Subject: Racing wing for our flying centres

Hello,

We run first-person-view flying schools and weekend race meetings. Guests fly our aircraft, and our own workshops mend them. We need a small electric flying wing with a live camera, 5,000 a year across all centres.

The race class asks for a span of 950 mm, give or take 10 mm, and a drive rated at 280 W. Heats last three minutes, flown mostly at full throttle. Guests pull turns of 6 g round the gates, and control must stay full up to 90 km/h. Ready to fly, the aircraft should weigh no more than 650 g. On top of that it must be able to carry a recording camera of up to 80 g.

We already own the batteries: three-cell lithium polymer packs, 11.1 V, 2,200 mAh, 105 × 34 × 25 mm, 178 g, with an XT60 plug. Our handsets work on 2.4 GHz and our goggles on 5.8 GHz. Up to eight pilots share the air, so an aircraft that is plugged in on the bench must not blot out somebody else's picture. If the radio link drops, the motor must stop.

Staff launch by hand and land on mown grass, without a runway or wheels. We fly on dry days, from 0 to 35 °C, often in strong sun. Each aircraft travels in a case measuring 650 × 450 × 300 mm inside.

Most damage is to one side of the wing. A member of staff with ordinary hand tools should be able to change that side at the field in ten minutes and fly the next heat. Propellers get broken too, and must be as easy to change.

Kind regards,
Fleet manager

The designer's answer:

**What the turns and the case ask for**

With the 80 g recorder I take 670 g as the flying mass, so a 6 g turn needs 0.67 × 9.81 × 6 = 39 N of lift. The leads, not yet weighed, may add up to a tenth. Each outer wing has about a quarter of the area, so it carries 10 N (9 N without the recorder). The other loads are about 8 N of static thrust, the air load on the control surfaces at 90 km/h, and landings on the belly.

A one-piece wing of 950 mm can't go into a 650 mm case, and one broken tip would ground the whole aircraft. I split it into a centre section, 332 mm between its joints, and two panels with upturned winglets. A split on the centre line needs one joint fewer, but it cuts through the battery bay and the motor mount.

The propeller goes behind the tail. In front it would turn in the camera's picture and meet the ground first. The price is a motor far aft, so pack, speed controller and flight board go forward. It also turns close to the hand that launches, so after arming the flight board holds the motor still until 0.3 s after its accelerometer has felt the push of the throw end. At an assumed 8 m/s the aircraft is then 2.4 m away, and without any lift it has dropped 0.5 × 9.81 × 0.3² = 0.44 m. The height really lost has to be tested, and so has that no jolt in the hand frees the motor. The model below still lacks two changes named further on, a seat for the recorder and a folding propeller, and can't be released without both.

**Foam, and where it needs help**

The airframe is solid EPO bead foam at 0.05 g/cm³, moulded in steam chests. Cutting from block would leave dozens of pockets and slits to machine on every aircraft; at 5,000 a year the moulds make them all at once. In return the pockets need draft, from 0.5° in the wire slits to 2° in the battery channel, and the trailing edge stays 3 mm thick so that beads can fill it.

Lift on a panel acts about 124 mm outside the joint, so the joint bends with 10 × 0.124 = 1.24 N·m. Screwed tabs alone would take 620 N·mm each. On a plastic tang of 16 × 2.4 mm that is 620 / 15.4 = 40 MPa, close to yield for ASA. So a carbon tube, 6 mm outside, 4 mm inside and 550 mm long, carries the bending: 1,240 / 17 = 73 MPa, which is low for carbon. It slides in laminate sleeves that are moulded into the foam and reaches 109 mm into each panel. Beyond it a 4 × 1 mm carbon strip stiffens the panel, overlapping the tube by 75 mm of span.

A foam tongue locates the panel, and two M3 screws, 104 mm apart, hold it on. Tabs and sockets are one ASA moulding, used eight times. Each has a ramp at its edge, so that they ride over each other as the panel slides home.

**Elevons**

There is no tail, so two elevons give pitch and roll, and the winglets give yaw stability. Each elevon is 270 mm long and about 45 mm deep. At 90 km/h the dynamic pressure is 383 Pa; with an assumed coefficient of 0.2 the hinge moment is 383 × 0.0122 × 0.045 × 0.2 = 0.042 N·m. I design for 0.045.

Servos in the body would need linkages that part at the joint. I put a 9 g metal-geared servo in each panel, and only a plug has to part. Its 15 mm arm drives a horn of 22 mm radius through a wire 85 mm long between pivots. From 0.12 N·m rated, the elevon gets 0.17 N·m at neutral and about 0.20 and 0.22 at the two ends, so the worst place lies near neutral. Servo travel of ±45° gives about 30° down and 29° up.

A jammed elevon is the hard case for the linkage. At the end of travel the arm's lever shrinks to 10.2 mm, and a stalled servo pushes with 0.2 / 0.0102 = 20 N. The 1.2 mm spring wire buckles at about 26 N with pinned ends. That leaves little to spare, and the bend at the arm sets the push 3.5 mm off the wire's line, so a stall needs a test.

I hang each elevon on four pinned nylon hinges. A web of foam would save them, but it adds a spring moment and tires with use.

**Drive and supply**

A 2212 outrunner of 2,200 rpm/V turns a 6 × 4 inch propeller directly. At 25 A it draws 11.1 × 25 = 278 W. At 20,000 rpm the pitch speed is 20,000 × 0.102 / 60 = 34 m/s, or 122 km/h, which leaves slip for 90. A three-minute heat at 25 A takes 1.25 Ah of the 2.2.

The motor stands on a 2 mm aluminium cross, screwed to a 6 mm plywood firewall. Thrust presses the firewall forward onto a foam shoulder of about 480 mm²: 8 / 480 = 0.017 MPa. The propeller is left-handed, so running draws its nut tight.

The XT60 plug is the isolator. Behind it a 40 A fuse feeds the motor and a 3 A fuse feeds the flight board, so a blown motor fuse leaves the elevons alive. The board makes 5 V at 2 A; two servos at 0.8 A, the receiver and the camera need about 1.8 A. No two of its sockets are alike, so its leads can't be swapped. One core to the video transmitter keeps it at low power until the throttle is armed, and the receiver's failsafe cuts the motor.

Air enters the hatch through two inlets at the front ends of the controller and the board. The video transmitter hangs in the underside, 6 mm off the foam. Servo leads are pinched in slits underneath and enter the bay through 12 × 6 mm ports, which pass a 10.2 × 4 mm servo socket.

**Where it balances**

I estimate the neutral point at 225 mm aft of the nose. A boss under each panel, 203 to 213 mm aft, lets staff hang the aircraft on two fingers. The pack lies on a hook-and-loop pad under a strap and slides until the aircraft hangs level. I draw it against its front stop, but expect it to end up about 32 mm further back, with the balance point near 207 mm.

**Building and mending**

The foam is moulded over its sleeves. Receiver, tabs, magnets and camera go in first, then battery plate, board cradle and speed controller. The video transmitter follows on its cradle, then the firewall with the motor, and then the flight board, plugs and fuses. Each panel is finished with servo, elevon and linkage, and trimmed at the connector's clamp screw. The joiner goes in, the panels slide on, and four screws and two plugs finish the joint. Propeller, pack and hatch come last.

To change a side, staff draw one plug in an open pocket 36 mm wide, take out two screws and pull the panel off. Servo and cover sit in hot-melt glue, which alcohol releases in the workshop.

**Check against the request**

- Span 950 ± 10 mm: met, 951 over the winglets.
- Drive of 280 W and three-minute heats: met on rating, 280 W, and on charge, 57% of the pack. A fresh pack at 12.6 V can push the current to 25 × (12.6 / 11.1)² = 32 A, which the motor stands for only 10 s, so the flight board has to limit the throttle until the voltage falls. Temperatures at full throttle are to be tested.
- 650 g: 590 g estimated without leads and the two changes, which leaves 60 g for them. Leads of a tenth would use that up alone, so all of it is to be weighed. It hangs on the foam. The foam pieces weigh about 166 g, and at three times the density the aircraft would reach 920 g and miss.
- 6 g turns: met at the joiner by calculation, since even at 650 + 80 g it bears 73 × 730 / 670 = 80 MPa, and carbon tube stands 500 or more; the foam round it and the wing beyond it are to be load-tested.
- Full control at 90 km/h: met on torque, 0.17 against 0.045 N·m. The speed itself is to be flown.
- 80 g recorder: not yet met, and to be tested. The right pod's seat, 27 mm at its widest and 14 mm long, is too small for one, so it has to be taped on top of the pod. There it moves the balance forward by 80 × 135 / 670 = 16 mm and sideways by 80 × 96.5 / 670 = 12 mm, which takes up elevon and roll trim. The pod needs a seat and a strap made to the recorder's size, which the fleet manager has to name, and the elevon travel left after trimming has to be worked out.
- Case: met. The joiner is 550 mm long, the centre section 364 × 402 mm with the propeller turned level, each panel about 310 × 350 mm, and body and both panels stack to about 250 mm.
- Your packs, handsets and goggles: met on size, plug and the 2.4 and 5.8 GHz bands. The handsets' protocol and the goggles' video system and channels, enough for eight pilots, are still to be named by the fleet manager before I can settle receiver and video transmitter.
- 0 to 35 °C in strong sun: to be tested, above all the hot-melt glue round the servos.
- Side changed in ten minutes: to be timed. Propeller: one nut.
- Quiet video on the bench, and motor stop on lost link: provided for, to be tested.
- Grass landings: not yet met, and to be tested. The propeller is the weak spot. Its axis is 27 mm above the ground line and its radius 76 mm, so a blade that stops upright reaches 49 mm below the belly. The controller brakes it but can't choose where it stops. It must become a folding one, whose blades trail aft once braked, and be proved at 20,000 rpm. At that speed a blade of 1.5 g, centred 35 mm out, pulls with 0.0015 × 0.035 × 2,094² = 230 N, for which hub and pivots have to be worked out.

Two more points remain. Level flight at 15 m/s may need 1 to 2° of up elevon. The pack has no protection circuit and must be unplugged after landing. Forgotten, it drains flat and can burn at the next charge, so a buzzer on the flight board sounds when the aircraft lies still and disarmed, and a pack below 3 V a cell, the usual floor for lithium polymer, must not be charged again. Whether the buzzer is heard through the closed hatch has to be tested. Until then the hazard stays open, and if the buzzer is too faint, it must be replaced by a louder one. A cut-off switch would do it without staff, but its failure in the air would take the elevons too.

design.py (build123d, millimetres) builds the pieces and their assembly, and ends with product, the parts list, where each made piece names the folder of its shop programs. Its other words: bodies: what moves as one, the first standing still; joins: how the copies of a body hold; joints: a tree, each at 0 in the pose drawn; holds_by: the pair that keeps a setting, or hand, or load; loose: taken away before the rest moves; loops: pins that close a linkage; cables: drawn only; order: each copy with the way it comes from, and how far; show: about six seconds of the product at work; in_place: wound, tied or threaded where it sits; yearly: how many are made in a year; spec: the ratings, loads, sizes and flows of such a product; drives: what moves each axis; tools: tool points with their payload; balances: it walks, flies, swims or balances. Part 1 of 2:

FILE: design.py
"""Swept foam FPV flying wing, 950 mm span: pusher propeller, two elevons, two detachable panels."""
import math
from functools import cache

from build123d import *


# Airframe coordinates: x toward the left tip, y aft of the nose, z up from the chord plane.
CHORD_HEIGHT = 26  # chord plane over the floor, lying on the belly
DRAFT = 2
GLUE = 0.1
PLUG_GRIP = 0.02  # interference of a plug in its socket

# Wing section: reflexed and 10% thick, flat underneath where the elevon hinges
UPPER = [(0, 0), (0.02, 0.33), (0.08, 0.66), (0.18, 0.9), (0.3, 0.97), (0.45, 0.85), (0.6, 0.62), (0.8, 0.21), (0.9, 0.08), (1, 0)]
LOWER = [(0, 0), (0.02, 0.42), (0.08, 0.8), (0.22, 1)]
FLAT_FROM, FLAT_TO = 0.6, 0.87
FLAT_DEPTH = 3
HALF_EDGE = 1.5  # half of the blunt trailing edge

# Stations: x, leading edge, trailing edge, height of the top, depth of the belly, of the flat and of the trailing edge.
ROOT_X, TIP_X, TAIL_Y = 166, 432, 354
CENTRE_STATIONS = [
    (0, 0, TAIL_Y, 40, 25.5, CHORD_HEIGHT, 20),
    (13, 2.5, TAIL_Y, 39, 25.5, 25.5, 20),
    (26, 10.5, TAIL_Y, 36.5, 25, 23.5, 19),
    (39, 24, 353.5, 32.5, 24, 20, 15),
    (52, 42, 353, 27.5, 22, 15, 9),
    (66, 61, 352.5, 22.5, 19, 10, 4),
    (82, 78.5, 352, 19.3, 15, 6.5, 2),
    (98, 93, 352, 17.5, 12.5, 5, HALF_EDGE),
    (115, 108, 355, 16.5, 11, 4.2, HALF_EDGE),
    (132, 122, 360.5, 15.5, 9.7, 3.7, HALF_EDGE),
    (149, 135, 366, 15, 8.8, 3.3, HALF_EDGE),
    (158, 141.5, 369, 14.7, 8.4, 3.1, HALF_EDGE),
    (ROOT_X, 147, 372, 14.5, 8, FLAT_DEPTH, HALF_EDGE),
]
# The tip bends up into the winglet. Rows: angle round the bend or run up the fin, then as above.
BEND_RADIUS, CANT = 14, 68
BEND_STATIONS = [(0, 300.5, 466, 10.5, 6, FLAT_DEPTH), (17, 303, 467.5, 9.8, 5.7, 3), (34, 306, 469, 8.1, 5, 3), (51, 309, 471, 5.9, 4.2, 2.9), (CANT, 313, 473, 4.2, 3.5, 2.8)]
FIN_STATIONS = [(64, 390, 494, 2.8, 2.6, 2.3), (70, 399, 496, 2.6, 2.5, 2.2), (74, 409, 497, 2.4, 2.4, 2.2), (76, 424, 495, 1.8, 2, 2)]

# Hatch and tail deck. Rows: y, half width on the chord plane, height of the crown.
ARCH = [(1, 0), (0.92, 0.33), (0.75, 0.64), (0.42, 0.9)]
HUMP = [(26, 35.5, 25.5), (44, 49, 32.5), (66, 63, 38), (95, 75.5, 42.5), (130, 79.5, 45), (165, 78, 45), (200, 72.5, 43), (235, 64, 39.5), (270, 54.5, 35), (305, 45.5, 29.5), (330, 42, 26), (353, 39, 23)]
HATCH_ROOM = [(47, 25, 24), (70, 35, 30), (95, 58, 35), (130, 66, 38), (165, 65, 38.5), (200, 59, 37.5), (235, 47, 34), (270, 42, 29.5), (290, 38.5, 26.5), (309, 35, 23.5)]
HATCH_END = 305
SEAM = [(0, 31), (16, 32), (30, 37), (42, 46), (54, 61), (63, 77), (68, 96), (69, 126), (66, 173), (59, 220), (51, 267), (44, HATCH_END)]
LEDGE_Z, RAMP_Y, RAMP_Z = 10, (258, 298), 3
HATCH_PLAY = 0.3
INLET_TIP, INLET_END, INLET_X, INLET_SLOT = (30, 35), 85, (20, 39.5), 6
INLET_FLOOR = (19, 33, 27)  # heights at the tip and at the inner and outer corner
OUTLET_Y, OUTLET_WIDTH, OUTLET_FLOOR, OUTLET_CORNERS = (220, 245, 267), (25, 22, 17), (33, 35), (2, 9)
GRIP_Y, GRIP_LENGTH, GRIP_THICK, GRIP_HEIGHT, GRIP_Z = 298, 11, 3.2, 9.5, 26
HATCH_WALL = 5  # under the outlet's ramp and the grip's seat
MAGNET_D, MAGNET_H = 8, 2
MAGNETS = [(42, 65), (-42, 65), (48.5, 240), (-48.5, 240)]

# Balance: the mean chord is 235 and the neutral point lies at y = 225. The pack is slid until the aircraft hangs level on the bosses under its panels.

# Battery bay
BAY_FLOOR = -12
CHANNEL_WIDTH, CHANNEL_Y = 35, (38, 194)
FRONT_POCKET = [(49, 74), (55, 94), (57, 112), (57, 136)]
REAR_POCKET = [(57, 148), (52, 194)]
STRAP_Y, STRAP_RECESS = 115.5, (96, 19, 3)
NOSE_LOBES_Y, NOSE_LOBES, NOSE_SCOOP_Y, NOSE_SCOOP_D = 55, (64, 13), 47, 24
RIB_NOTCH = (26, -4)
EQUIPMENT_BAY = [(46.5, 206), (33, HATCH_END - 1)]
BATTERY = (34, 105, 25)
BATTERY_Y = CHANNEL_Y[0] + 0.5 + BATTERY[1] / 2
PLATE_Y, PLATE_THICK = (42, 174), 2
PAD = (30, 60, 2)  # hook and loop under the pack
BATTERY_Z = BAY_FLOOR + PLATE_THICK + PAD[2]
STRAP_WIDTH, STRAP_THICK, STRAP_LAP = 16, 1.2, 23

# Camera pods and the underside
POD_X, POD_WIDTH, POD_Y, POD_TOP, POD_BOTTOM = 95, 38, (62, 136), 11, -12
POD_SEAT_X, POD_SEAT_END, POD_SEAT_WIDTH, POD_MOUTH, POD_FLOOR = 96.5, 82, 27, 17, -7
POD_NOTCH_X, POD_NOTCH_WIDTH, POD_NOTCH_FLOOR, POD_SLIT_Y, POD_SLIT_WIDTH = 87, 8, 3, 103, 1.7
CAMERA, LENS_D, LENS_LENGTH = (19, 12), 14, 8  # micro camera with an M12 lens, in the left pod
AERIAL_HOLE, AERIAL_HOLE_D = (92, 161), 6.5
VIDEO_RECESS_AT, VIDEO_RECESS, VIDEO_STEP, VIDEO_ROOF, VIDEO_MARK_D = (88, 189), (28, 44), (45, 56), 0, 18
AERIAL_ROOF, VIDEO_SLIT_ROOF = -3, -2.5
FINGER_AT, FINGER, FINGER_ROOF = (42, 176), (21, 43), -17
WIRE_Y, WIRE_WIDTH, WIRE_ROOF, VIDEO_SLIT_X = 253.5, 2.1, 1, 82  # the slits pinch the leads
PORT_X, PORT = 35, (12, 6)  # the slit's way into the bay, wide enough for a servo socket or the transmitter's plug
BALANCE_MARK_AT, BALANCE_MARK_D, BALANCE_MARK_Z = (200, 208), 10, -9  # a boss under each panel, on which the aircraft is balanced

# Wing joint
TONGUE_Y, TONGUE, TONGUE_Z = 230.5, (16, 37, 7), 3.5
TAB_X, TABS = ROOT_X + 5.6, [(182, 4.5), (286, 3)]  # y and the height of the face on which tab and socket meet
LUG, LUG_WALL, LUG_SEAT, LUG_RAMP, NUT_SEAT = (11, 23, 6), 1.4, 1.6, (2.5, 1.5), 5.7
TANG, ROOT_FILLET = (16, 16, 2.4), 0.5
SPAR_Y, SPAR_Z, SPAR_D, SPAR_LENGTH = 264, 3, 6, 550
SLEEVE_D, SLEEVE_WALL, SADDLE_WIDTH = 7.2, 0.5, 12
SLEEVE_PLUG = 5
PANEL_SLEEVE = SPAR_LENGTH // 2 + SLEEVE_PLUG + 0.5 - ROOT_X
STIFFENER, STIFFENER_ENDS = (1, 4), ((200, 295), (420, 392))
JOINT_PLUG_AT, PLUG_POCKET_X, PLUG_POCKET_WIDTH, PLUG_POCKET_ROOF = (222, 236.5, -2), (188, 223), 36, 5  # the servo's plug, and the room in which fingers draw the socket off it
SLIT_KNEE_X = 250

# Elevon and linkage. Hinge coordinates: u outward along the hinge, v aft and square to it, z as before.
HINGE_Y, HINGE_SWEEP = 328, 18.5
HINGE_GAP, HINGE_BEVEL = 0.5, 18
ELEVON_X, ELEVON_END_GAP, ELEVON_MARK_X = (168.5, 424), 2.5, 336
LEAF, KNUCKLE_D, HINGE_PIN_D = (11, 14, 0.8), 2.4, 0.8  # pinned nylon hinge 11 x 28
HINGES_U = [28 + 75 * k for k in range(4)]
ARM_U, SERVO_V, SERVO_Z, SERVO_THROW = 117, -82, 2, 45
ARM_LENGTH, ARM_THICK, ARM_HUB = 15, 1.6, 4.5
ARM_SLOT = (9, 27)
SERVO_CASE, SERVO_DOME, SERVO_LUGS, SPLINE_D = (23, 11.5, 22.5), 4, (32.5, 2, 4.5), 4.8  # 9 g micro servo, 21-tooth spline
SERVO_U = ARM_U - ARM_THICK / 2 + ARM_HUB + 0.3
SERVO_COVER, SERVO_COVER_RADIUS, SERVO_COVER_AT = (44, 45, 0.5), 3, (130.5, -85.5)
SERVO_UNDERSIDE = SERVO_Z - SERVO_CASE[1] / 2 - GLUE
HORN_U, HORN_THICK, HORN_FOOT, HORN_EYE, HORN_EYE_R = 116, 2.5, (5.5, 21.5), (3, 20), 4
HORN_BASE, HORN_SEAT = (14, 18, 1.5), 2  # the base is widened so that the foam bears the servo's torque
ROD_D, ROD_BEND, ROD_JOG, ROD_TOE, ROD_TAIL = 1.2, 2.4, 7, 5, 11
ROD_U = ARM_U + ROD_JOG / 2
TOE_RELIEF_AT, TOE_RELIEF, TOE_RELIEF_FLOOR = (ARM_U - ROD_JOG / 2, SERVO_V - 14), (3, 5), 11  # takes the Z-bend's toe at full up elevon
ROD_RISE, ROD_RUN = HORN_EYE[1] - SERVO_Z - ARM_LENGTH, HORN_EYE[0] - SERVO_V
ROD_SPAN, ROD_SLOPE = math.hypot(ROD_RUN, ROD_RISE), math.degrees(math.atan2(ROD_RISE, ROD_RUN))
BARREL_D, BARREL_LENGTH, JOURNAL_LENGTH, STUD_D, STUD_LENGTH = 5, 7.2, HORN_THICK + 0.2, 2, 3.3
ROD_HOLE_D, CLAMP_D, CLAMP_DEPTH, CLAMP_DRILL, CLAMP_DRILL_DEPTH = 1.3, 2.5, 5.2, 2.05, 6
CONNECTOR_CHAMFER = 0.3
BARREL_U = HORN_U + JOURNAL_LENGTH / 2

# Pusher drive, in the open air behind the tail
MOTOR_Z, TUNNEL, PASSAGE = 1, (58, 33), (52, 26)
FIREWALL_THICK, MOTOR_PLATE_THICK, MOTOR_PLATE_ARM = 6, 2, 7
FIREWALL_Y, FIREWALL_WINDOWS = TAIL_Y - FIREWALL_THICK, [(21, 21), (43, 13)]
MOTOR_Y = FIREWALL_Y + FIREWALL_THICK + MOTOR_PLATE_THICK
MOTOR_CROSS = (19, 16)  # M3 cross of a 22-size outrunner
MOTOR_HOLES = [(r / 2 * math.cos(math.radians(a)), r / 2 * math.sin(math.radians(a))) for a, r in zip((45, 135, 225, 315), MOTOR_CROSS * 2)]
PLATE_HOLES = [(a * 16, b * 11) for a, b in ((1, 1), (-1, 1), (-1, -1), (1, -1))]
PILOT_D = 2
CAN_D, MOTOR_LENGTH, SHAFT_D, BEARING, BEARINGS_Z = 28, 27, 3.17, (8, 4), (1.5, 16)
PROP_D, PROP_PITCH, PROP_SEAT, PROP_HUB, PROP_SHAFT = 152, 102, 30, (12, 7), (5, 16)  # 6 x 4 inch on an M5 shaft
BLADE = [(4, 6, 3.6), (14, 9.5, 2), (28, 14.5, 1.7), (44, 15.5, 1.4), (60, 12.5, 1.1), (71, 8, 0.9), (PROP_D / 2, 3, 0.7)]  # radius, chord, thickness

# Electronics
# Speed controller and flight board lie in the front pockets, under the hatch's inlets, where they balance the motor.
ESC, ESC_AT = (25, 55, 9), (-36, 105)
RIB_Y = (CHANNEL_Y[1] + EQUIPMENT_BAY[0][1]) / 2
XT60, XT60_Y, XT60_PITCH, XT60_CUPS = (16, 8, 16), 221, 7.2, 7  # the cups with their sleeves
PLINTH, PLINTH_TOP = (22, XT60[2]), RIB_NOTCH[1]
MAIN_FUSE, MAIN_HOLDER, MAIN_FUSE_DEPTH, MAIN_FUSE_X = (19.1, 5.1, 18.5), (24, 9, 11), 9.5, -20.5  # ATO blade fuse
TAP_FUSE, TAP_HOLDER, TAP_FUSE_DEPTH, TAP_FUSE_X = (10.9, 3.8, 8.7), (15, 7, 8), 4, 20.5  # low-profile mini blade fuse
MT60, MT60_AT, PHASE_PITCH = (14, 13, 16), (-39, 147), 4.3
RECEIVER, RECEIVER_AT = (12, 24, 5), (39, 168)
DIPOLE, DIPOLE_AT = (3, 38, 3), (49.5, 170)
TRANSMITTER, TRANSMITTER_HOLES = (25, 32, 1.6), (20, 20)  # the 20 mm pattern of video transmitters
TRANSMITTER_CRADLE = (27.4, 30)
SINK_BASE, FIN, FIN_PITCH = 1.5, (1, 5), 3
BALANCE_PLUG, BALANCE_AT = (12.4, 5.8, 7.5, 4, 2.5), (-40, 180)
BOARD, BOARD_AT, BOARD_HOLES = (50, 30, 1.6), (36.5, 109), (43, 23)
BOARD_RADIUS, BOARD_HOLE_D = 2, 2.5
BUZZER, BUZZER_AT = (12, 9.5), (2, 2.5)  # diameter and height; its place on the board, between the sockets
CRADLE_THICK, CRADLE_HEIGHT, CRADLE_FILLET, CRADLE_POST_D = 1.5, 6, 0.7, 5
BOARD_Z = BAY_FLOOR + CRADLE_HEIGHT
BOARD_TOP = BOARD_Z + BOARD[2]
PIN, PIN_PITCH = 0.64, 2.54  # servo plug, three square pins at 2.54 mm
SERVO_PLUG, SERVO_SOCKET, SERVO_SOCKET_DEPTH = (2.5, 7.6, 14), (4, 10.2, 18), 6.5
JST = {"XH": (4.9, 5.8, 7, 2.5), "PH": (3.9, 4.5, 6, 2), "ZH": (3, 3.5, 4.5, 1.5)}  # length beyond the end pins, width, height, pitch
JST_AMPS, SOCKET_FLOOR = {"XH": 3, "PH": 2, "ZH": 1}, 1.5
# No two sockets of the board are alike: series, pins, place on the board, angle.
SOCKETS = {
    "Power": ("XH", 2, (-14, -10.5), 0),
    "Elevon": ("PH", 6, (-1.5, -11), 0),
    "Throttle": ("PH", 2, (10.5, -11), 0),
    "Receiver": ("ZH", 3, (-13.5, 12), 0),
    "Camera": ("PH", 3, (21, 0), 90),
    "Video": ("PH", 4, (-21, 0), 90),
}

AIRFRAME = Pos(0, 0, CHORD_HEIGHT) * Rot(0, 0, 180)
HINGE = Pos(ROOT_X, HINGE_Y) * Rot(0, 0, HINGE_SWEEP)
HINGE_Z = KNUCKLE_D / 2 - FLAT_DEPTH


def slope(degrees):
    return math.tan(math.radians(degrees))


def on_hinge(u, v, z=0, side=1):
    """A point in hinge coordinates on the left (1) or right (-1) wing."""
    p = (HINGE * Pos(u, v, z)).position
    return Vector(side * p.X, p.Y, p.Z)


def both(*shapes):
    return [*shapes, *(s.mirror(Plane.YZ) for s in shapes)]


def rounded(points, radius=0):
    """A flat outline through points, with round corners."""
    with BuildSketch() as outline:
        Polygon(*points, align=None)
        if radius:
            fillet(outline.vertices(), radius)
    return outline.face()


def oblong(at, size, radius=0):
    return rounded([(at[0] + a * size[0] / 2, at[1] + b * size[1] / 2) for a, b in ((-1, -1), (1, -1), (1, 1), (-1, 1))], radius)


def stadium(at, size):
    with BuildSketch() as outline:
        with Locations(at):
            SlotOverall(max(size), min(size), rotation=0 if size[0] > size[1] else 90)
    return outline.face()


def disc(at, d):
    return Face(Wire.make_circle(d / 2, Plane(tuple(at) + (0,))))


def strip(a, b, width):
    """A band of that width from a to b."""
    a, b = Vector(a), Vector(b)
    across = (b - a).normalized().cross(Vector(0, 0, -width / 2))
    return rounded([(p.X, p.Y) for p in (a + across, b + across, b - across, a - across)])


def symmetric(points, radius):
    return rounded([*points, *((-x, y) for x, y in points[::-1])], radius)


def drafted(outline, floor, mouth, draft=DRAFT, on=Plane.XY):
    """A pocket or boss that has this outline at floor and widens toward mouth."""
    narrow = outline.outer_wire()
    wide = narrow.offset_2d(abs(mouth - floor) * slope(draft), kind=Kind.INTERSECTION)
    return Solid.make_loft([on * Pos(0, 0, floor) * narrow, on * Pos(0, 0, mouth) * wide], ruled=True)


def between(*outlines):
    """A straight-sided body through outlines that are lists of points."""
    return Solid.make_loft([Wire.make_polygon(points) for points in outlines], ruled=True)


def aerofoil(x, lead, trail, top, belly, flat, tail=HALF_EDGE, z=0, cant=0):
    """The wing section at a station; cant leans it for the winglet."""
    chord, lean = trail - lead, slope(DRAFT)
    up, aft = Vector(0, 0, 1).rotate(Axis.Y, -cant), Vector(0, 1, 0)

    def at(along, height):
        return Vector(x, lead + along * chord, z) + up * height

    upper = [at(f, top * h + HALF_EDGE * f) for f, h in UPPER]
    lower = [*((f, -belly * h) for f, h in LOWER), (0.42, -0.42 * belly - 0.58 * flat), (FLAT_FROM, -flat)]
    heel = at(1, -tail) - aft * lean * (tail + HALF_EDGE)
    return Face(Wire([
        Edge.make_spline(upper, [(up + aft * lean) * 2.4 * top, (upper[-1] - upper[-2]) * 19], parameters=[math.sqrt(f) for f, _ in UPPER], scale=False),
        Edge.make_line(upper[-1], heel),
        Edge.make_bezier(heel, at((1 + FLAT_TO) / 2, -flat), at(FLAT_TO, -flat)),
        Edge.make_line(at(FLAT_TO, -flat), at(FLAT_FROM, -flat)),
        Edge.make_spline([at(*p) for p in lower], [(aft * lean - up) * 3 * belly, aft * 1.55 * chord], parameters=[math.sqrt(f) for f, _ in lower], scale=False),
    ]))


def tip_section(angle, *sizes, run=0):
    sin, cos = math.sin(math.radians(angle)), math.cos(math.radians(angle))
    return aerofoil(TIP_X + BEND_RADIUS * sin + run * cos, *sizes, z=BEND_RADIUS * (1 - cos) + run * sin, cant=angle)


def arched(rows):
    """A body on the chord plane through arches; both ends lean in, for draft."""
    leans = [slope(DRAFT), *[0] * (len(rows) - 2), -slope(DRAFT)]
    arches = []
    for (y, half, crown), lean in zip(rows, leans):
        shape = [*ARCH, (0, 1), *((-a, b) for a, b in ARCH[::-1])]
        points = [(half * a, y + lean * crown * b, crown * b) for a, b in shape]
        arches.append(Face(Wire([Edge.make_spline(points, parameters=list(range(len(points)))), Edge.make_line(points[-1], points[0])])))
    with BuildPart() as body:
        loft(arches)
    return body.solid()


@cache
def centre_wing():
    """The blended wing from joint to joint, with nose and belly."""
    with BuildPart() as wing:
        loft([*(aerofoil(-x, *sizes) for x, *sizes in CENTRE_STATIONS[:0:-1]), *(aerofoil(*row) for row in CENTRE_STATIONS)])
    return wing.solid()


@cache
def outer_wing():
    with BuildPart() as wing:
        loft([aerofoil(*CENTRE_STATIONS[-1]), tip_section(*BEND_STATIONS[0])], ruled=True)
    return wing.solid()


@cache
def hump():
    return arched(HUMP)


def pod():
    """A round-nosed block on the leading edge; its sides are barrelled, for draft."""
    (front, back), half = POD_Y, POD_WIDTH / 2
    with BuildPart() as body:
        with BuildSketch(Plane.YZ.offset(POD_X)) as side:
            Polygon((front, POD_BOTTOM), (front + 30, POD_BOTTOM), (back, -4), (back, POD_TOP), (front, POD_TOP), align=None)
            fillet([v for v in side.vertices() if abs(v.X - front - 30) < 1], 60)
            fillet(side.vertices().group_by(Axis.X)[0], POD_TOP)
        extrude(amount=POD_WIDTH, both=True)
        with BuildSketch(Plane.XZ.offset(-back - 1)):
            with BuildLine():
                arcs = [ThreePointArc(*((POD_X + way * (half - abs(z) * slope(2 * DRAFT)), z) for z in (-20, 0, 20))) for way in (1, -1)]
                for end in (0, 1):
                    Line(arcs[0] @ end, arcs[1] @ end)
            make_face()
        extrude(amount=back - front + 2, mode=Mode.INTERSECT)
        fillet([e for e in body.edges() if abs(e.center().X - POD_X) > half - 3 and e.center().Y < back - 0.1], 3)
    return body.solid()


def tongue(play=0):
    """The locating tongue on the left root face, or with play its pocket."""
    reach, length, thick = TONGUE
    front, back, end = TONGUE_Y - length / 2 - play, TONGUE_Y + length / 2 + play, ROOT_X + reach + play
    with BuildPart() as body:
        with BuildSketch(Plane.XY.offset(TONGUE_Z)) as plan:
            Polygon((ROOT_X - 2, front), (end, front + 1), (end, back - 1), (ROOT_X - 2, back), align=None)
            fillet(plan.vertices().group_by(Axis.X)[-1], 5)
        extrude(amount=thick, both=True)
        with BuildSketch(Plane.XZ.offset(-TONGUE_Y)):
            half = thick / 2 + play
            Polygon((ROOT_X - 3, TONGUE_Z - half), (end + 1, TONGUE_Z - half + 0.5), (end + 1, TONGUE_Z + half - 0.5), (ROOT_X - 3, TONGUE_Z + half), align=None)
        extrude(amount=length, both=True, mode=Mode.INTERSECT)
    return body.solid()


def tang_slot(y, z, way):
    """The slot for a tang that points inboard (way -1) or outboard (1)."""
    end = TAB_X + way * (LUG[0] / 2 + TANG[0] + GLUE)
    return drafted(oblong((y, z - way * TANG[2] / 2), (TANG[1] + GLUE, TANG[2] + GLUE)), end, ROOT_X - way, 0.5, Plane.YZ)


def sleeve_room(start, end):
    """The place of a sleeve, which stands in the mould and is moulded over."""
    return Solid.make_cylinder(SLEEVE_D / 2, end - start, Plane((start, SPAR_Y, SPAR_Z), z_dir=(1, 0, 0)))


def seam_outline(grow, z):
    half = [(x + grow * min(x / 40, 1), y - grow * max(1 - x / 60, 0) * (y < 100) + grow * (y == HATCH_END)) for x, y in SEAM]
    points = [*((-x, y, z) for x, y in half[:0:-1]), *((x, y, z) for x, y in half)]
    steps = [math.dist(a, b) for a, b in zip(SEAM, SEAM[1:])]
    run = [sum(steps[:k]) for k in range(len(SEAM))]
    return Face(Wire([Edge.make_spline(points, parameters=[*(-s for s in run[:0:-1]), *run]), Edge.make_line(points[-1], points[0])]))


def under_ledge(lift=0):
    """All that lies below the ledge on which the hatch sits."""
    with BuildPart() as below:
        with BuildSketch(Plane.YZ):
            Polygon((-60, -60), (420, -60), (420, RAMP_Z + lift), (RAMP_Y[1], RAMP_Z + lift), (RAMP_Y[0], LEDGE_Z + lift), (-60, LEDGE_Z + lift), align=None)
        extrude(amount=150, both=True)
    return below.solid()


def hatch_prism(foot, head):
    """The hatch's outline from the ledge upward, larger by foot at the chord plane and by head at the top."""
    with BuildPart() as prism:
        loft([seam_outline(foot, 1), seam_outline(head, 50)], ruled=True)
        add(under_ledge(), mode=Mode.SUBTRACT)
    return prism.solid()


@cache
def centre_skin():
    with BuildPart() as skin:
        add(centre_wing())
        add(hump().split(Plane.XZ.offset(5 - HATCH_END), Keep.BOTTOM))
        add(both(pod(), tongue()))
    return skin.solid()


@cache
def centre_top_pockets():
    """Hatch seat, battery bay, equipment bay with the main plug's plinth and the sleeve's saddle, pod seats and their wire slits."""
    mouth, over = LEDGE_Z + 1, 25
    channel_length = CHANNEL_Y[1] - CHANNEL_Y[0]
    cheek = POD_SEAT_END - 14
    pod_seat = rounded([(POD_SEAT_X + x, y) for x, y in (
        (-POD_MOUTH / 2, 58), (POD_MOUTH / 2, 58), (POD_MOUTH / 2, cheek), (POD_SEAT_WIDTH / 2, cheek + 7), (POD_SEAT_WIDTH / 2, POD_SEAT_END),
        (-POD_SEAT_WIDTH / 2, POD_SEAT_END), (-POD_SEAT_WIDTH / 2, cheek + 7), (-POD_MOUTH / 2, cheek))])
    plinth = drafted(oblong((0, XT60_Y + PLINTH[1] / 2), PLINTH, 2), PLINTH_TOP, BAY_FLOOR - 1)
    saddle = drafted(oblong((0, SPAR_Y), (2 * EQUIPMENT_BAY[0][0], SADDLE_WIDTH)), SPAR_Z, BAY_FLOOR - 1)
    return [
        hatch_prism(0, 0.9),
        drafted(oblong((0, sum(CHANNEL_Y) / 2 - 0.25), (CHANNEL_WIDTH, channel_length - 0.5), 1), BAY_FLOOR, mouth),
        drafted(disc((0, NOSE_SCOOP_Y), NOSE_SCOOP_D), -2, mouth, 1),
        drafted(stadium((0, NOSE_LOBES_Y), NOSE_LOBES), -4, mouth),
        drafted(symmetric(FRONT_POCKET, 3), BAY_FLOOR, mouth),
        drafted(symmetric(REAR_POCKET, 3), BAY_FLOOR, mouth),
        drafted(oblong((0, STRAP_Y), STRAP_RECESS[:2], 2), BAY_FLOOR - STRAP_RECESS[2], BAY_FLOOR + 1),
        drafted(oblong((0, CHANNEL_Y[1] + 6), (RIB_NOTCH[0], 20)), RIB_NOTCH[1], mouth),
        drafted(symmetric(EQUIPMENT_BAY, 3), BAY_FLOOR, mouth) - plinth - saddle,
        *(drafted(disc(at, MAGNET_D + GLUE), LEDGE_Z - MAGNET_H, mouth, 1) for at in MAGNETS),
        *both(
            drafted(pod_seat, POD_FLOOR, over),
            drafted(oblong((POD_NOTCH_X, (POD_SEAT_END + POD_SLIT_Y) / 2), (POD_NOTCH_WIDTH - 1, POD_SLIT_Y - POD_SEAT_END + 2)), POD_NOTCH_FLOOR, over),
            drafted(strip((50, POD_SLIT_Y), (POD_NOTCH_X, POD_SLIT_Y), POD_SLIT_WIDTH), POD_NOTCH_FLOOR + 1, over, 0.5),
        ),
    ]


@cache
def centre_bottom_pockets():
    """Transmitter recesses with their round marks and aerial holes, finger hollows, wire slits and their ports into the bay."""
    mouth = -30
    step = drafted(oblong(VIDEO_RECESS_AT, VIDEO_STEP, 2), AERIAL_ROOF - 1, mouth) - centre_wing().moved(Pos(0, 0, 1.5))
    return both(
        step.solid(),
        drafted(oblong(VIDEO_RECESS_AT, VIDEO_RECESS, 2), VIDEO_ROOF, mouth),
        drafted(disc(VIDEO_RECESS_AT, VIDEO_MARK_D), VIDEO_ROOF + 0.8, VIDEO_ROOF - 1),
        drafted(stadium((AERIAL_HOLE[0], AERIAL_HOLE[1] + 4), (AERIAL_HOLE_D + 1.5, AERIAL_HOLE_D + 9.5)), AERIAL_ROOF, mouth, 1),
        drafted(disc(AERIAL_HOLE, AERIAL_HOLE_D - 0.2), 22, AERIAL_ROOF - 1, 1),
        drafted(stadium(FINGER_AT, (FINGER[0] - 6, FINGER[1] - 6)), FINGER_ROOF, mouth, 28),
        drafted(strip((VIDEO_SLIT_X, VIDEO_RECESS_AT[1]), (VIDEO_SLIT_X, WIRE_Y), WIRE_WIDTH), VIDEO_SLIT_ROOF, mouth, 0.5),
        drafted(disc((VIDEO_SLIT_X - 2.5, WIRE_Y - 2.5), 6.5), VIDEO_SLIT_ROOF + 0.5, mouth, 1),
        drafted(strip((PORT_X, WIRE_Y), (ROOT_X + 1, WIRE_Y), WIRE_WIDTH), WIRE_ROOF, mouth, 0.5),
        drafted(oblong((PORT_X, WIRE_Y - 1), PORT, 1), WIRE_ROOF + 1, mouth, 1),
    )


TAIL_PLANE = Plane((0, 0, MOTOR_Z), (-1, 0, 0), (0, 1, 0))


def motor_tunnel(end=TAIL_Y + 5):
    """The firewall's seat in the tail face, and the passage for leads and cooling air ahead of its shoulder."""
    return drafted(stadium((0, 0), TUNNEL), FIREWALL_Y, end, 1, TAIL_PLANE) + drafted(stadium((0, 0), [size - 2 for size in PASSAGE]), HATCH_END - 5, FIREWALL_Y + 1, 1, TAIL_PLANE)


def centre_tang_slots():
    return [tang_slot(y, z, -1) for y, z in TABS]


@cache
def make_centre_section():
    with BuildPart() as part:
        add(centre_skin())
        for pocket in (*centre_top_pockets(), *centre_bottom_pockets(), *both(*centre_tang_slots()), motor_tunnel(), sleeve_room(-ROOT_X - 1, ROOT_X + 1)):
            add(pocket, mode=Mode.SUBTRACT)
    return part.part


@cache
def hatch_skin():
    with BuildPart() as skin:
        add(hump())
        add(hatch_prism(-HATCH_PLAY, -HATCH_PLAY - 0.9), mode=Mode.INTERSECT)
    return skin.solid()


@cache
def hatch_top_pockets():
    """Two ramped air inlets, the ramped outlet and the seat of the grip, which is open to the rear."""
    (tip_x, tip_y), (inner, outer), rise = INLET_TIP, INLET_X, 22
    flare = rise * slope(DRAFT)
    tip_z, inner_z, outer_z = INLET_FLOOR
    inlet = between([(tip_x, tip_y, tip_z), (outer, INLET_END - 1, outer_z), (inner, INLET_END - 1, inner_z)],
                    [(tip_x, tip_y - 5 * flare, tip_z + rise), (outer + flare, INLET_END - 1, outer_z + rise), (inner - flare, INLET_END - 1, inner_z + rise)])
    slot = drafted(oblong(((inner + outer) / 2, INLET_END - INLET_SLOT / 2), (outer - inner - 2, INLET_SLOT - 1), 1), LEDGE_Z + 1, 50, 1)
    (front, back, end), (wide, middle, narrow), (low, high) = OUTLET_Y, OUTLET_WIDTH, OUTLET_FLOOR
    with BuildSketch() as window:
        add(symmetric([(wide / 2, front), (middle / 2, back)], 0))
        for end_of_window, radius in zip((0, -1), OUTLET_CORNERS):
            fillet(window.vertices().group_by(Axis.Y)[end_of_window], radius)
    outlet = drafted(window.face(), LEDGE_Z + 12, 50, 1)
    ramp = between(*([(side * (half + grow), y, z + lift) for side, half, y, z in ((1, middle / 2 - 1, back - 9, low), (1, narrow / 2, end, high), (-1, narrow / 2, end, high), (-1, middle / 2 - 1, back - 9, low))]
                     for grow, lift in ((0, 0), (flare, rise))))
    grip = drafted(stadium((0, GRIP_Y + HATCH_WALL / 2), (GRIP_THICK + GLUE, GRIP_LENGTH + HATCH_WALL + GLUE)), GRIP_Z, 40, 1)
    return [*both(inlet, slot), outlet, ramp, grip]


@cache
def hatch_bottom_pockets():
    """The room, with bosses under the outlet's ramp and the grip; the niche for the pack's front end; the magnets' seats."""
    _, back, end = OUTLET_Y
    under_ramp = drafted(oblong((0, (back + end) / 2 - 4), (OUTLET_WIDTH[1] + 2 * HATCH_WALL, end - back + 16), 3), OUTLET_FLOOR[0] - HATCH_WALL, 45)
    under_grip = drafted(oblong((0, GRIP_Y + 5), (GRIP_THICK + 2 * HATCH_WALL, GRIP_LENGTH + 2 * HATCH_WALL + 10), 3), GRIP_Z - HATCH_WALL, 45)
    niche = drafted(oblong((0, CHANNEL_Y[0] + 16), (CHANNEL_WIDTH + 1, 32), 2), BATTERY_Z + BATTERY[2] + 1.5, LEDGE_Z - 1)
    return [arched(HATCH_ROOM) - under_ramp - under_grip, niche, *(drafted(disc(at, MAGNET_D + GLUE), LEDGE_Z + MAGNET_H, LEDGE_Z - 1, 1) for at in MAGNETS)]


@cache
def make_hatch():
    with BuildPart() as part:
        add(hatch_skin())
        for pocket in (*hatch_bottom_pockets(), *hatch_top_pockets()):
            add(pocket, mode=Mode.SUBTRACT)
    return part.part


def behind_hinge(inner, outer, way):
    """The elevon's room (way -1) or the elevon itself (1), between two chordwise ends, with its half of the V-groove."""
    outlines = []
    for rise in (-1, 16):
        ends = (inner + way * rise * slope(DRAFT), outer - way * rise * slope(DRAFT))
        ahead = way * (HINGE_GAP + rise * slope(HINGE_BEVEL)) / math.cos(math.radians(HINGE_SWEEP))
        front = [(x, HINGE_Y + (x - ROOT_X) * slope(HINGE_SWEEP) + ahead, rise - FLAT_DEPTH) for x in ends]
        outlines.append([*front, *((x, y + 58 - way * rise, z) for x, y, z in front[::-1])])
    return between(*outlines)


@cache
def panel_skin():
    fin = [tip_section(CANT, *sizes, run=run) for run, *sizes in FIN_STATIONS]
    with BuildPart() as skin:
        add(outer_wing())
        loft([tip_section(*row) for row in BEND_STATIONS])
        loft([tip_section(*BEND_STATIONS[-1]), fin[0]], ruled=True)
        loft(fin)
        add(drafted(disc(BALANCE_MARK_AT, BALANCE_MARK_D), BALANCE_MARK_Z, -FLAT_DEPTH, 30))
    return skin.solid()


def panel_top_pockets():
    """The elevon's room, and the relief for the pushrod's toe at the front end of the arm's slot."""
    relief = drafted(stadium(TOE_RELIEF_AT, TOE_RELIEF), TOE_RELIEF_FLOOR, 15, on=Plane(HINGE))
    return [behind_hinge(ROOT_X - 5, ELEVON_X[1] + ELEVON_END_GAP, -1), relief]


def hinge_seats(way):
    """Recesses in the underside for the hinges' leaves and knuckles, ahead of the hinge line (way -1) or behind it (1)."""
    width, length, thick = LEAF
    mouth, play = -FLAT_DEPTH - 1, 0.3
    return [seat for u in HINGES_U for seat in (
        drafted(oblong((u, way * (length / 2 - 0.5)), (width + play, length + 1 + 2 * play), 1), HINGE_Z + thick / 2, mouth, on=Plane(HINGE)),
        drafted(oblong((u, 0), (width + 4 * play, KNUCKLE_D + 2 * play)), HINGE_Z + KNUCKLE_D / 2 + play, mouth - 0.2, on=Plane(HINGE)))]


def plug_pocket(mouth):
    """Finger room on both sides of the wing joint's socket, the seat of the servo's plug, and a loose slot for the lead to the root."""
    (x, y, z), (inner, outer), (thick, width, length) = JOINT_PLUG_AT, PLUG_POCKET_X, SERVO_PLUG
    return [
        drafted(oblong(((inner + outer) / 2, y), (outer - inner, PLUG_POCKET_WIDTH), 3), PLUG_POCKET_ROOF, mouth),
        drafted(strip((outer - 1, y), (x + length - SERVO_SOCKET_DEPTH + GLUE, y), width + GLUE), z + thick / 2, mouth, 1),
        drafted(strip((ROOT_X - 1, WIRE_Y), (inner + 6, WIRE_Y - 1.5), 2 * WIRE_WIDTH), z + thick / 2 + 0.3, mouth, 1),
    ]


@cache
def panel_bottom_pockets():
    """Servo pocket with its cover's rebate and the arm's slot, wire slit, plug pocket, stiffener's slit, hinge seats."""
    mouth, wing, (length, thick, height) = -12, Plane(HINGE), SERVO_CASE
    roof, case_v, case_u = SERVO_Z + thick / 2 + GLUE, SERVO_V + thick / 2 - length / 2, SERVO_U + SERVO_DOME
    lead = on_hinge(case_u + height - 3, case_v - length / 2)
    turn = on_hinge(case_u + height - 3, case_v - length / 2 - 14)
    plug_x, plug_y, _ = JOINT_PLUG_AT
    return [
        drafted(oblong(SERVO_COVER_AT, (SERVO_COVER[0] + 0.4, SERVO_COVER[1] + 0.4), SERVO_COVER_RADIUS), SERVO_UNDERSIDE, mouth, on=wing),
        drafted(oblong((case_u + height / 2, case_v), (height + 2 * GLUE, length + 2 * GLUE)), roof, mouth, 1, wing),
        drafted(oblong((case_u + SERVO_LUGS[2] + SERVO_LUGS[1] / 2, case_v), (SERVO_LUGS[1] + 2 * GLUE, SERVO_LUGS[0] + 2 * GLUE)), roof, mouth, 1, wing),
        drafted(oblong((SERVO_U + 2, SERVO_V - 2), (6, thick + 6)), roof, mouth, 1, wing),
        drafted(oblong((ARM_U, SERVO_V + 0.5), ARM_SLOT), 14, mouth, 1, wing),
        *(drafted(strip(a, b, WIRE_WIDTH + 0.5 * k), WIRE_ROOF - 1 - 0.2 * k, mouth, 0.5) for k, (a, b) in enumerate((
            ((plug_x + 1, plug_y), (SLIT_KNEE_X + 1, plug_y)), ((SLIT_KNEE_X - 1, plug_y - 0.3), (turn.X + 1, turn.Y + 0.4))))),
        drafted(rounded([(p.X, p.Y) for p in (lead + (2, 2), lead + (-5, 0), turn + (-9, -3), turn + (2, 0))]), WIRE_ROOF + 2, mouth, 1),
        *plug_pocket(mouth),
        drafted(strip(*STIFFENER_ENDS, STIFFENER[0] + GLUE), STIFFENER[1] - FLAT_DEPTH, -FLAT_DEPTH - 1, 0.5),
        *hinge_seats(-1),
    ]


def panel_root_pockets():
    """The tongue's pocket, and a notch and a tang slot for each socket."""
    notches = [drafted(oblong((y, 3), (LUG[1] + 0.4, 28)), TAB_X + LUG[0] / 2 + GLUE, ROOT_X - 1, 1, Plane.YZ) for y, _ in TABS]
    return [tongue(0.15), *notches, *(tang_slot(y, z, 1) for y, z in TABS)]


@cache
def make_left_panel():
    with BuildPart() as part:
        add(panel_skin())
        for pocket in (*panel_top_pockets(), *panel_bottom_pockets(), *panel_root_pockets(), sleeve_room(ROOT_X - 1, ROOT_X + PANEL_SLEEVE)):
            add(pocket, mode=Mode.SUBTRACT)
    return part.part


def mirrored(left):
    with BuildPart() as part:
        add(left)
        mirror(about=Plane.YZ, mode=Mode.REPLACE)
    return part.part


def make_right_panel():
    return mirrored(make_left_panel())


@cache
def elevon_skin():
    with BuildPart() as skin:
        add(outer_wing())
        add(behind_hinge(*ELEVON_X, 1), mode=Mode.INTERSECT)
    return skin.solid()


def elevon_top_pockets():
    """The seat and the slot for the horn, and the chordwise score line."""
    seat_end = (sum(HORN_FOOT) + HORN_BASE[1]) / 2 + 0.3
    seat = drafted(oblong((HORN_U, seat_end / 2), (HORN_BASE[0] + 0.6, seat_end)), HORN_SEAT, 8, on=Plane(HINGE))
    slot = drafted(oblong((HORN_U, sum(HORN_FOOT) / 2), (HORN_THICK + GLUE, HORN_FOOT[1] - HORN_FOOT[0] + GLUE)), -FLAT_DEPTH - 0.5, 8, 0.5, Plane(HINGE))
    front = HINGE_Y + (ELEVON_MARK_X - ROOT_X) * slope(HINGE_SWEEP)
    score = between(*([(ELEVON_MARK_X, y, z), (ELEVON_MARK_X + 1.6, y, z + 2.5), (ELEVON_MARK_X - 1.6, y, z + 2.5)] for y, z in ((front, 3.6), (front + 50, 0.3))))
    return [seat, slot, score]


@cache
def make_left_elevon():
    with BuildPart() as part:
        add(elevon_skin())
        for pocket in (*elevon_top_pockets(), *hinge_seats(1)):
            add(pocket, mode=Mode.SUBTRACT)
    return part.part


def make_right_elevon():
    return mirrored(make_left_elevon())


def hexagon(across):
    with BuildSketch() as outline:
        RegularPolygon(across / 2, 6, major_radius=False, rotation=30)
    return outline.face()


def root_tab_skin():
    width, length, height = LUG
    with BuildPart() as skin:
        with BuildSketch():
            RectangleRounded(width, length, 1.5)
        extrude(amount=height, taper=1)
        with BuildSketch() as tang:
            with Locations((-width / 2 - TANG[0] / 2 + 0.5, 0)):
                Rectangle(TANG[0] + 1, TANG[1])
            chamfer(tang.vertices().group_by(Axis.X)[0], 2)
        extrude(amount=TANG[2], taper=1)
        fillet([e for e in skin.edges().filter_by(Axis.Y) if abs(e.center().Z - TANG[2]) < 0.01 and abs(e.center().X + width / 2) < 0.2], ROOT_FILLET)
    return skin.solid()


def root_tab_top_pockets():
    """The hexagon that holds an M3 lock nut or sinks a cap head, the screw's hole and the glue keys of the tang."""
    keys = [drafted(disc((-LUG[0] / 2 - TANG[0] / 2, y), 4), -1, TANG[2] + 1, 1) for y in (3.6, -3.6)]
    return [drafted(hexagon(NUT_SEAT), LUG_SEAT, LUG[2] + 1, 0.5), drafted(disc((0, 0), 3.4), -1, LUG_SEAT + 1, 0.5), *keys]


def root_tab_bottom_pockets():
    """Two cores, and the ramp on which tab and socket ride over each other as the panel slides home."""
    (width, length, height), (run, rise) = LUG, LUG_RAMP
    half, end, apex = width / 2 - LUG_WALL - 0.1, length / 2 - LUG_WALL - 0.1, (NUT_SEAT / 2 + LUG_WALL) / math.cos(math.radians(30))
    corners = [(0, apex), (half, apex - half * slope(30)), (half, end), (-half, end), (-half, apex - half * slope(30))]
    cores = [drafted(rounded([(side * x, side * y) for x, y in corners], 0.8), height - LUG_WALL - 0.2, -1, 1) for side in (1, -1)]
    foot, head = width / 2 - 1.2 * run, width / 2 + 0.2 * run
    ramp = between(*([(foot, side * (length / 2 + 1), -0.2 * rise), (head + 0.5, side * (length / 2 + 1), -0.2 * rise), (head, side * (length / 2 + 0.5), 1.2 * rise)] for side in (1, -1)))
    return [*(core.fillet(ROOT_FILLET, core.edges().group_by(Axis.Z)[-1]) for core in cores), ramp]


@cache
def make_root_tab():
    """A lug with a tang; turned over, the same moulding is the panel's socket."""
    with BuildPart() as part:
        add(root_tab_skin())
        for pocket in (*root_tab_top_pockets(), *root_tab_bottom_pockets()):
            add(pocket, mode=Mode.SUBTRACT)
    return part.part


def make_hatch_grip():
    with BuildPart() as part:
        with BuildSketch():
            SlotOverall(GRIP_LENGTH, GRIP_THICK, rotation=90)
        extrude(amount=GRIP_HEIGHT, taper=1)
        fillet(part.edges().group_by(Axis.Z)[-1], 1)
    return part.part


def board_holes(spacing=BOARD_HOLES):
    return [(a * spacing[0] / 2, b * spacing[1] / 2) for a in (1, -1) for b in (1, -1)]


def cradle_skin(size=BOARD, spacing=BOARD_HOLES):
    with BuildPart() as skin:
        with BuildSketch():
            RectangleRounded(size[0], size[1], 3.4)
        extrude(amount=CRADLE_THICK, taper=1)
        with BuildSketch(Plane.XY.offset(CRADLE_THICK)):
            with GridLocations(*spacing, 2, 2):
                Circle(CRADLE_POST_D / 2)
        extrude(amount=CRADLE_HEIGHT - CRADLE_THICK, taper=1)
        fillet([e for e in skin.edges().filter_by(GeomType.CIRCLE) if e.is_closed and abs(e.center().Z - CRADLE_THICK) < 0.01], CRADLE_FILLET)
    return skin.solid()


def cradle_top_pockets(size=BOARD, spacing=BOARD_HOLES):
    window = drafted(oblong((0, 0), (size[0] - 18, size[1] - 12), 3), -1, CRADLE_THICK + 1, 1)
    return [window, *(drafted(disc(at, 1.7), -1, CRADLE_HEIGHT + 1, 0.5) for at in board_holes(spacing))]


def cradle(size, spacing):
    with BuildPart() as part:
        add(cradle_skin(size, spacing))
        add(cradle_top_pockets(size, spacing), mode=Mode.SUBTRACT)
    return part.part


def make_board_cradle():
    """Four bosses on a frame that is glued to the floor"""
    return cradle(BOARD, BOARD_HOLES)


def make_transmitter_cradle():
    """Holds the transmitter 6 mm off the foam, with air on both its faces"""
    return cradle(TRANSMITTER_CRADLE, TRANSMITTER_HOLES)


def make_flight_board():
    """Regulators, gyro, accelerometer, mixer, buzzer and plugs"""
    with BuildPart() as part:
        with BuildSketch():
            RectangleRounded(BOARD[0], BOARD[1], BOARD_RADIUS)
            with GridLocations(*BOARD_HOLES, 2, 2):
                Circle(BOARD_HOLE_D / 2, mode=Mode.SUBTRACT)
        extrude(amount=BOARD[2])
    return part.part


def make_battery_plate():
    """Bridges the recess through which the strap passes"""
    with BuildPart() as part:
        with BuildSketch():
            RectangleRounded(BATTERY[0], PLATE_Y[1] - PLATE_Y[0], 1)
            with GridLocations(0, PAD[1] + 36, 1, 2):
                SlotOverall(24, 14, rotation=90, mode=Mode.SUBTRACT)
        extrude(amount=PLATE_THICK)
    return part.part


def make_firewall():
    """The window clears the heads of the motor's screws, passes its plug, and lets the bay's air into its vents"""
    with BuildPart() as part:
        with BuildSketch() as outline:
            SlotOverall(TUNNEL[0] - 2 * GLUE, TUNNEL[1] - 2 * GLUE)
            for window in FIREWALL_WINDOWS:
                Rectangle(*window, mode=Mode.SUBTRACT)
            fillet(outline.face().inner_wires()[0].vertices(), 1.5)
        extrude(amount=FIREWALL_THICK)
        with Locations(*((x, y, FIREWALL_THICK) for x, y in PLATE_HOLES)):
            Hole(PILOT_D / 2)
    return part.part


def make_motor_plate():
    """A cross for the M3 holes of a 22-size outrunner; its vents and its leads lie between the arms"""
    with BuildPart() as part:
        with BuildSketch() as cross:
            Circle(MOTOR_PLATE_ARM)
            for motor_hole, plate_hole in zip(MOTOR_HOLES, PLATE_HOLES):
                add([strip((0, 0), motor_hole, MOTOR_PLATE_ARM), strip(motor_hole, plate_hole, MOTOR_PLATE_ARM)])
            with Locations(*MOTOR_HOLES, *PLATE_HOLES):
                Circle(MOTOR_PLATE_ARM / 2)
                Circle(1.6, mode=Mode.SUBTRACT)
            Circle(BEARING[0] / 2, mode=Mode.SUBTRACT)
        extrude(amount=MOTOR_PLATE_THICK)
    return part.part


def horn_skin():
    """Drawn flat about its eye: x is v and y is the height."""
    (front, back), (eye_v, eye_z), (width, length, thick) = HORN_FOOT, HORN_EYE, HORN_BASE
    foot, deck, slant = GLUE - FLAT_DEPTH, HORN_SEAT + thick, HORN_EYE_R * 0.7
    with BuildPart() as skin:
        with BuildSketch():
            with Locations((-eye_v, -eye_z)):
                Polygon((front, foot), (back, foot), (back, deck + 1), (eye_v + slant, eye_z + slant), (eye_v - slant, eye_z - slant), (front, deck + 3), align=None)
            Circle(HORN_EYE_R)
        extrude(amount=HORN_THICK / 2, both=True)
        with BuildSketch():
            with Locations(((front + back) / 2 - eye_v, HORN_SEAT + thick / 2 - eye_z)):
                Rectangle(length, thick)
        extrude(amount=width / 2, both=True, taper=0.6)
        fillet([e for e in skin.edges().filter_by(Axis.X) if abs(abs(e.center().Z) - HORN_THICK / 2) < 0.01 and abs(e.center().Y + eye_z - deck) < 0.1], ROOT_FILLET)
    return skin.solid()


def horn_bore():
    return drafted(disc((0, 0), STUD_D + 0.2), -HORN_THICK / 2 - 0.1, HORN_THICK, 0.5)


@cache
def make_horn():
    """Its base spreads the load on the elevon's skin, and its tongue is glued right through the foam."""
    with BuildPart() as part:
        add(horn_skin())
        add(horn_bore(), mode=Mode.SUBTRACT)
    return part.part


def make_pushrod():
    """The Z-bend's middle lies on the origin, along x; the rod runs toward +y."""
    with BuildPart() as part:
        with BuildLine() as wire:
            FilletPolyline((-ROD_JOG / 2, -ROD_TOE), (-ROD_JOG / 2, 0), (ROD_JOG / 2, 0), (ROD_JOG / 2, round(ROD_SPAN) + ROD_TAIL), radius=ROD_BEND)
        with BuildSketch(Plane((-ROD_JOG / 2, -ROD_TOE, 0), z_dir=(0, 1, 0))):
            Circle(ROD_D / 2)
        sweep(path=wire.wire())
    return part.part


def make_rod_connector():
    """A barrel whose plain shank swivels in the horn under an M2 lock nut; an M2.5 screw clamps the rod in it."""
    end = -JOURNAL_LENGTH - STUD_LENGTH
    with BuildPart() as part:
        with BuildSketch(Plane.XZ):
            Polygon((0, end), (STUD_D / 2 - CONNECTOR_CHAMFER, end), (STUD_D / 2, end + CONNECTOR_CHAMFER), (STUD_D / 2, 0), (BARREL_D / 2, 0),
                    (BARREL_D / 2, BARREL_LENGTH - CONNECTOR_CHAMFER), (BARREL_D / 2 - CONNECTOR_CHAMFER, BARREL_LENGTH), (CLAMP_D / 2, BARREL_LENGTH),
                    (CLAMP_D / 2, BARREL_LENGTH - CLAMP_DEPTH), (CLAMP_DRILL / 2, BARREL_LENGTH - CLAMP_DEPTH), (CLAMP_DRILL / 2, BARREL_LENGTH - CLAMP_DRILL_DEPTH),
                    (0, BARREL_LENGTH - CLAMP_DRILL_DEPTH - CLAMP_DRILL / 2 / slope(59)), align=None)
        revolve(axis=Axis.Z)
        with Locations((0, 0, ROD_U - BARREL_U)):
            Cylinder(ROD_HOLE_D / 2, 2 * BARREL_D, rotation=(90, 0, 0), mode=Mode.SUBTRACT)
    return part.part


def flat_piece(size, radius):
    with BuildPart() as part:
        with BuildSketch():
            RectangleRounded(size[0], size[1], radius)
        extrude(amount=size[2])
    return part.part


def make_servo_cover():
    return flat_piece(SERVO_COVER, SERVO_COVER_RADIUS)


def tube(d, wall, length):
    with BuildPart() as part:
        with BuildSketch():
            Circle(d / 2)
            Circle(d / 2 - wall, mode=Mode.SUBTRACT)
        extrude(amount=length / 2, both=True)
    return part.part


def make_centre_sleeve():
    return tube(SLEEVE_D, SLEEVE_WALL, 2 * ROOT_X)


def make_panel_sleeve():
    return tube(SLEEVE_D, SLEEVE_WALL, PANEL_SLEEVE)


def make_sleeve_plug():
    """Closes a panel's sleeve, so that the joiner stays in the middle."""
    with BuildPart() as part:
        Cylinder(SPAR_D / 2, SLEEVE_PLUG)
    return part.part

# Bought parts


def make_joiner():
    with BuildPart() as part:
        add(tube(SPAR_D, 1, SPAR_LENGTH))
        chamfer([e for e in part.edges().filter_by(GeomType.CIRCLE) if e.radius > SPAR_D / 2 - 0.1], 0.5)
    return part.part


def make_stiffener():
    with BuildPart() as part:
        Box(math.floor(math.dist(*STIFFENER_ENDS)), *STIFFENER)
    return part.part


def block(size, radius):
    """A wrapped or cased unit that stands on z = 0."""
    with BuildPart() as part:
        Box(*size, align=(Align.CENTER, Align.CENTER, Align.MIN))
        fillet(part.edges(), radius)
    return part.part


def hinge_leaf(way, knuckles):
    """One leaf of a pinned hinge whose axis is x; knuckles: the middle and the length of each."""
    width, length, thick = LEAF
    heel = KNUCKLE_D / 2 + 0.2
    with BuildPart() as part:
        with BuildSketch():
            with Locations((0, way * (length + heel) / 2)):
                RectangleRounded(width, length - heel, 1)
                with GridLocations(width / 2, length / 2.5, 2, 2):
                    Circle(0.9, mode=Mode.SUBTRACT)
            for x, span in knuckles:
                with Locations((x, way * heel)):
                    Rectangle(span, 2 * heel)
        extrude(amount=thick / 2, both=True)
        for x, span in knuckles:
            with Locations((x, 0, 0)):
                Cylinder(KNUCKLE_D / 2, span, rotation=(0, 90, 0))
        Cylinder(HINGE_PIN_D / 2 + 0.02 * (way > 0), width, rotation=(0, 90, 0), mode=Mode.SUBTRACT if way > 0 else Mode.ADD)
    return part.part


def make_fixed_leaf():
    return hinge_leaf(-1, [(side * (LEAF[0] / 2 - 1.7), 3.4) for side in (1, -1)])


def make_moving_leaf():
    return hinge_leaf(1, [(0, LEAF[0] - 7)])


def make_servo_case():
    """The output axis is z; the case lies above z = 0 and reaches toward -y."""
    length, thick, height = SERVO_CASE
    middle = (0, thick / 2 - length / 2)
    with BuildPart() as part:
        with BuildSketch(Plane.XY.offset(SERVO_DOME)):
            with Locations(middle):
                RectangleRounded(thick, length, 1)
        extrude(amount=height)
        with BuildSketch(Plane.XY.offset(SERVO_DOME + SERVO_LUGS[2])):
            with Locations(middle):
                RectangleRounded(thick, SERVO_LUGS[0], 1)
                with GridLocations(0, 28, 1, 2):
                    Circle(1, mode=Mode.SUBTRACT)
        extrude(amount=SERVO_LUGS[1])
        with BuildSketch():
            Circle(thick / 2 - 0.1)
            with Locations((0, -thick / 2)):
                Circle(2.7)
        extrude(amount=SERVO_DOME)
        Cylinder(SPLINE_D / 2 + 0.05, 16, mode=Mode.SUBTRACT)
    return part.part


def spline(play=0):
    with BuildSketch() as teeth:
        radii = (SPLINE_D / 2 + play, SPLINE_D / 2 - 0.25 + play)
        Polygon(*((radii[k % 2] * math.cos(k * math.pi / 21), radii[k % 2] * math.sin(k * math.pi / 21)) for k in range(42)), align=None)
    return teeth.sketch


def make_servo_output():
    reach = ARM_HUB + 0.3 - ARM_THICK
    with BuildPart() as part:
        Cylinder(SPLINE_D / 2, 7.9, align=(Align.CENTER, Align.CENTER, Align.MIN))
        extrude(spline(), amount=-reach)
        with Locations((0, 0, -reach)):
            Cylinder(1, 9, mode=Mode.SUBTRACT)
    return part.part


def make_servo_arm():
    """In the servo's coordinates; the arm points along +x."""
    face = -ARM_HUB - 0.3
    with BuildPart() as part:
        with BuildSketch(Plane.XY.offset(face)):
            Polygon((0, -3), (ARM_LENGTH, -2), (ARM_LENGTH, 2), (0, 3), align=None)
            with Locations((ARM_LENGTH, 0)):
                Circle(2)
            with Locations(*((ARM_LENGTH - 3 * k, 0) for k in range(3))):
                Circle(ROD_HOLE_D / 2, mode=Mode.SUBTRACT)
        extrude(amount=ARM_THICK)
        with BuildSketch(Plane.XY.offset(face)):
            Circle(3.5)
        extrude(amount=ARM_HUB)
        extrude(Pos(0, 0, face + ARM_THICK) * spline(0.01), amount=ARM_HUB, mode=Mode.SUBTRACT)
        Cylinder(1.1, 20, mode=Mode.SUBTRACT)
    return part.part


def make_motor_stator():
    """Vented base and bearing tube with twelve wound teeth; the mounting face is z = 0."""
    bore, width = BEARING
    with BuildPart() as part:
        with BuildSketch(Plane.XZ):
            Polygon((bore / 2, 0), (CAN_D / 2 - 1.5, 0), (CAN_D / 2, 2), (CAN_D / 2, 5), (5, 5), (5, BEARINGS_Z[1] + width), (bore / 2, BEARINGS_Z[1] + width),
                    (bore / 2, BEARINGS_Z[1]), (3.3, BEARINGS_Z[1]), (3.3, BEARINGS_Z[0] + width), (bore / 2, BEARINGS_Z[0] + width), align=None)
        revolve(axis=Axis.Z)
        with BuildSketch(Plane.XY.offset(8)):
            Circle(11)
            Circle(4.9, mode=Mode.SUBTRACT)
            with PolarLocations(9, 12, start_angle=15):
                Rectangle(5.5, 0.9, mode=Mode.SUBTRACT)
        extrude(amount=12)
        with BuildSketch(Plane.XY.offset(6.5)):
            with PolarLocations(8.4, 12):
                RectangleRounded(3.4, 2.4, 0.8)
        extrude(amount=15)
        with Locations(*MOTOR_HOLES):
            Cylinder(1.5, 10, mode=Mode.SUBTRACT)
        with PolarLocations(9.5, 4):
            Cylinder(2.4, 10, mode=Mode.SUBTRACT)
    return part.part


def make_motor_rotor():
    """Bell with fourteen magnets, vents, shaft and the M5 propeller seat."""
    shaft, seat, end, groove = SHAFT_D / 2, PROP_SEAT, PROP_SEAT + PROP_SHAFT[1], BEARINGS_Z[0] - 0.65
    with BuildPart() as part:
        with BuildSketch(Plane.XZ):
            Polygon((0, 0.2), (shaft, 0.2), (shaft, groove), (1.15, groove), (1.15, BEARINGS_Z[0]), (shaft, BEARINGS_Z[0]), (shaft, BEARINGS_Z[1] + BEARING[1] + 0.05),
                    (2.2, BEARINGS_Z[1] + BEARING[1] + 0.05), (2.2, 23.5), (CAN_D / 2 - 1.2, 23.5), (CAN_D / 2 - 1.2, 5.8), (CAN_D / 2, 5.8), (CAN_D / 2, MOTOR_LENGTH - 2.5),
                    (CAN_D / 2 - 3.5, MOTOR_LENGTH), (4, MOTOR_LENGTH), (4, seat - 2), (5.5, seat - 1.5), (5.5, seat), (PROP_SHAFT[0] / 2, seat), (PROP_SHAFT[0] / 2, end - 0.5),
                    (PROP_SHAFT[0] / 2 - 0.5, end), (0, end), align=None)
        revolve(axis=Axis.Z)
        with BuildSketch(Plane.XY.offset(8)):
            with PolarLocations(12.2, 14):
                Rectangle(1.8, 4)
        extrude(amount=12)
        with BuildSketch(Plane.XY.offset(23)):
            with PolarLocations(8.2, 6):
                Circle(2.5)
        extrude(amount=5, mode=Mode.SUBTRACT)
    return part.part


def make_motor_bearing():
    with BuildPart() as part:
        with BuildSketch():
            Circle(BEARING[0] / 2)
            Circle(SHAFT_D / 2 + 0.015, mode=Mode.SUBTRACT)
        extrude(amount=BEARING[1])
    return part.part


def make_shaft_clip():
    with BuildPart() as part:
        with BuildSketch():
            Circle(3)
            Circle(1.15, mode=Mode.SUBTRACT)
            Polygon((0, 0.95), (1.2, 0.95), (3, 1.6), (3, -1.6), (1.2, -0.95), (0, -0.95), align=None, mode=Mode.SUBTRACT)
        extrude(amount=0.6)
    return part.part


def make_propeller():
    """Left-handed: it pushes forward when it turns anticlockwise, seen from behind, which also draws its nut tight."""
    hub_d, hub = PROP_HUB
    with BuildPart() as part:
        for turn in (0, 180):
            sections = []
            for radius, chord, thick in BLADE:
                angle = min(math.degrees(math.atan(PROP_PITCH / (2 * math.pi * radius))), 48)
                sections.append(Rot(0, 0, turn) * Pos(0, 0, hub / 2) * Plane.YZ.offset(radius).location * Rot(0, 0, -angle) * Face(Wire([Edge.make_ellipse(chord / 2, thick / 2)])))
            loft(sections)
        Cylinder(hub_d / 2, hub, align=(Align.CENTER, Align.CENTER, Align.MIN))
        Cylinder(PROP_SHAFT[0] / 2 + 0.025, 3 * hub, mode=Mode.SUBTRACT)
    return part.part
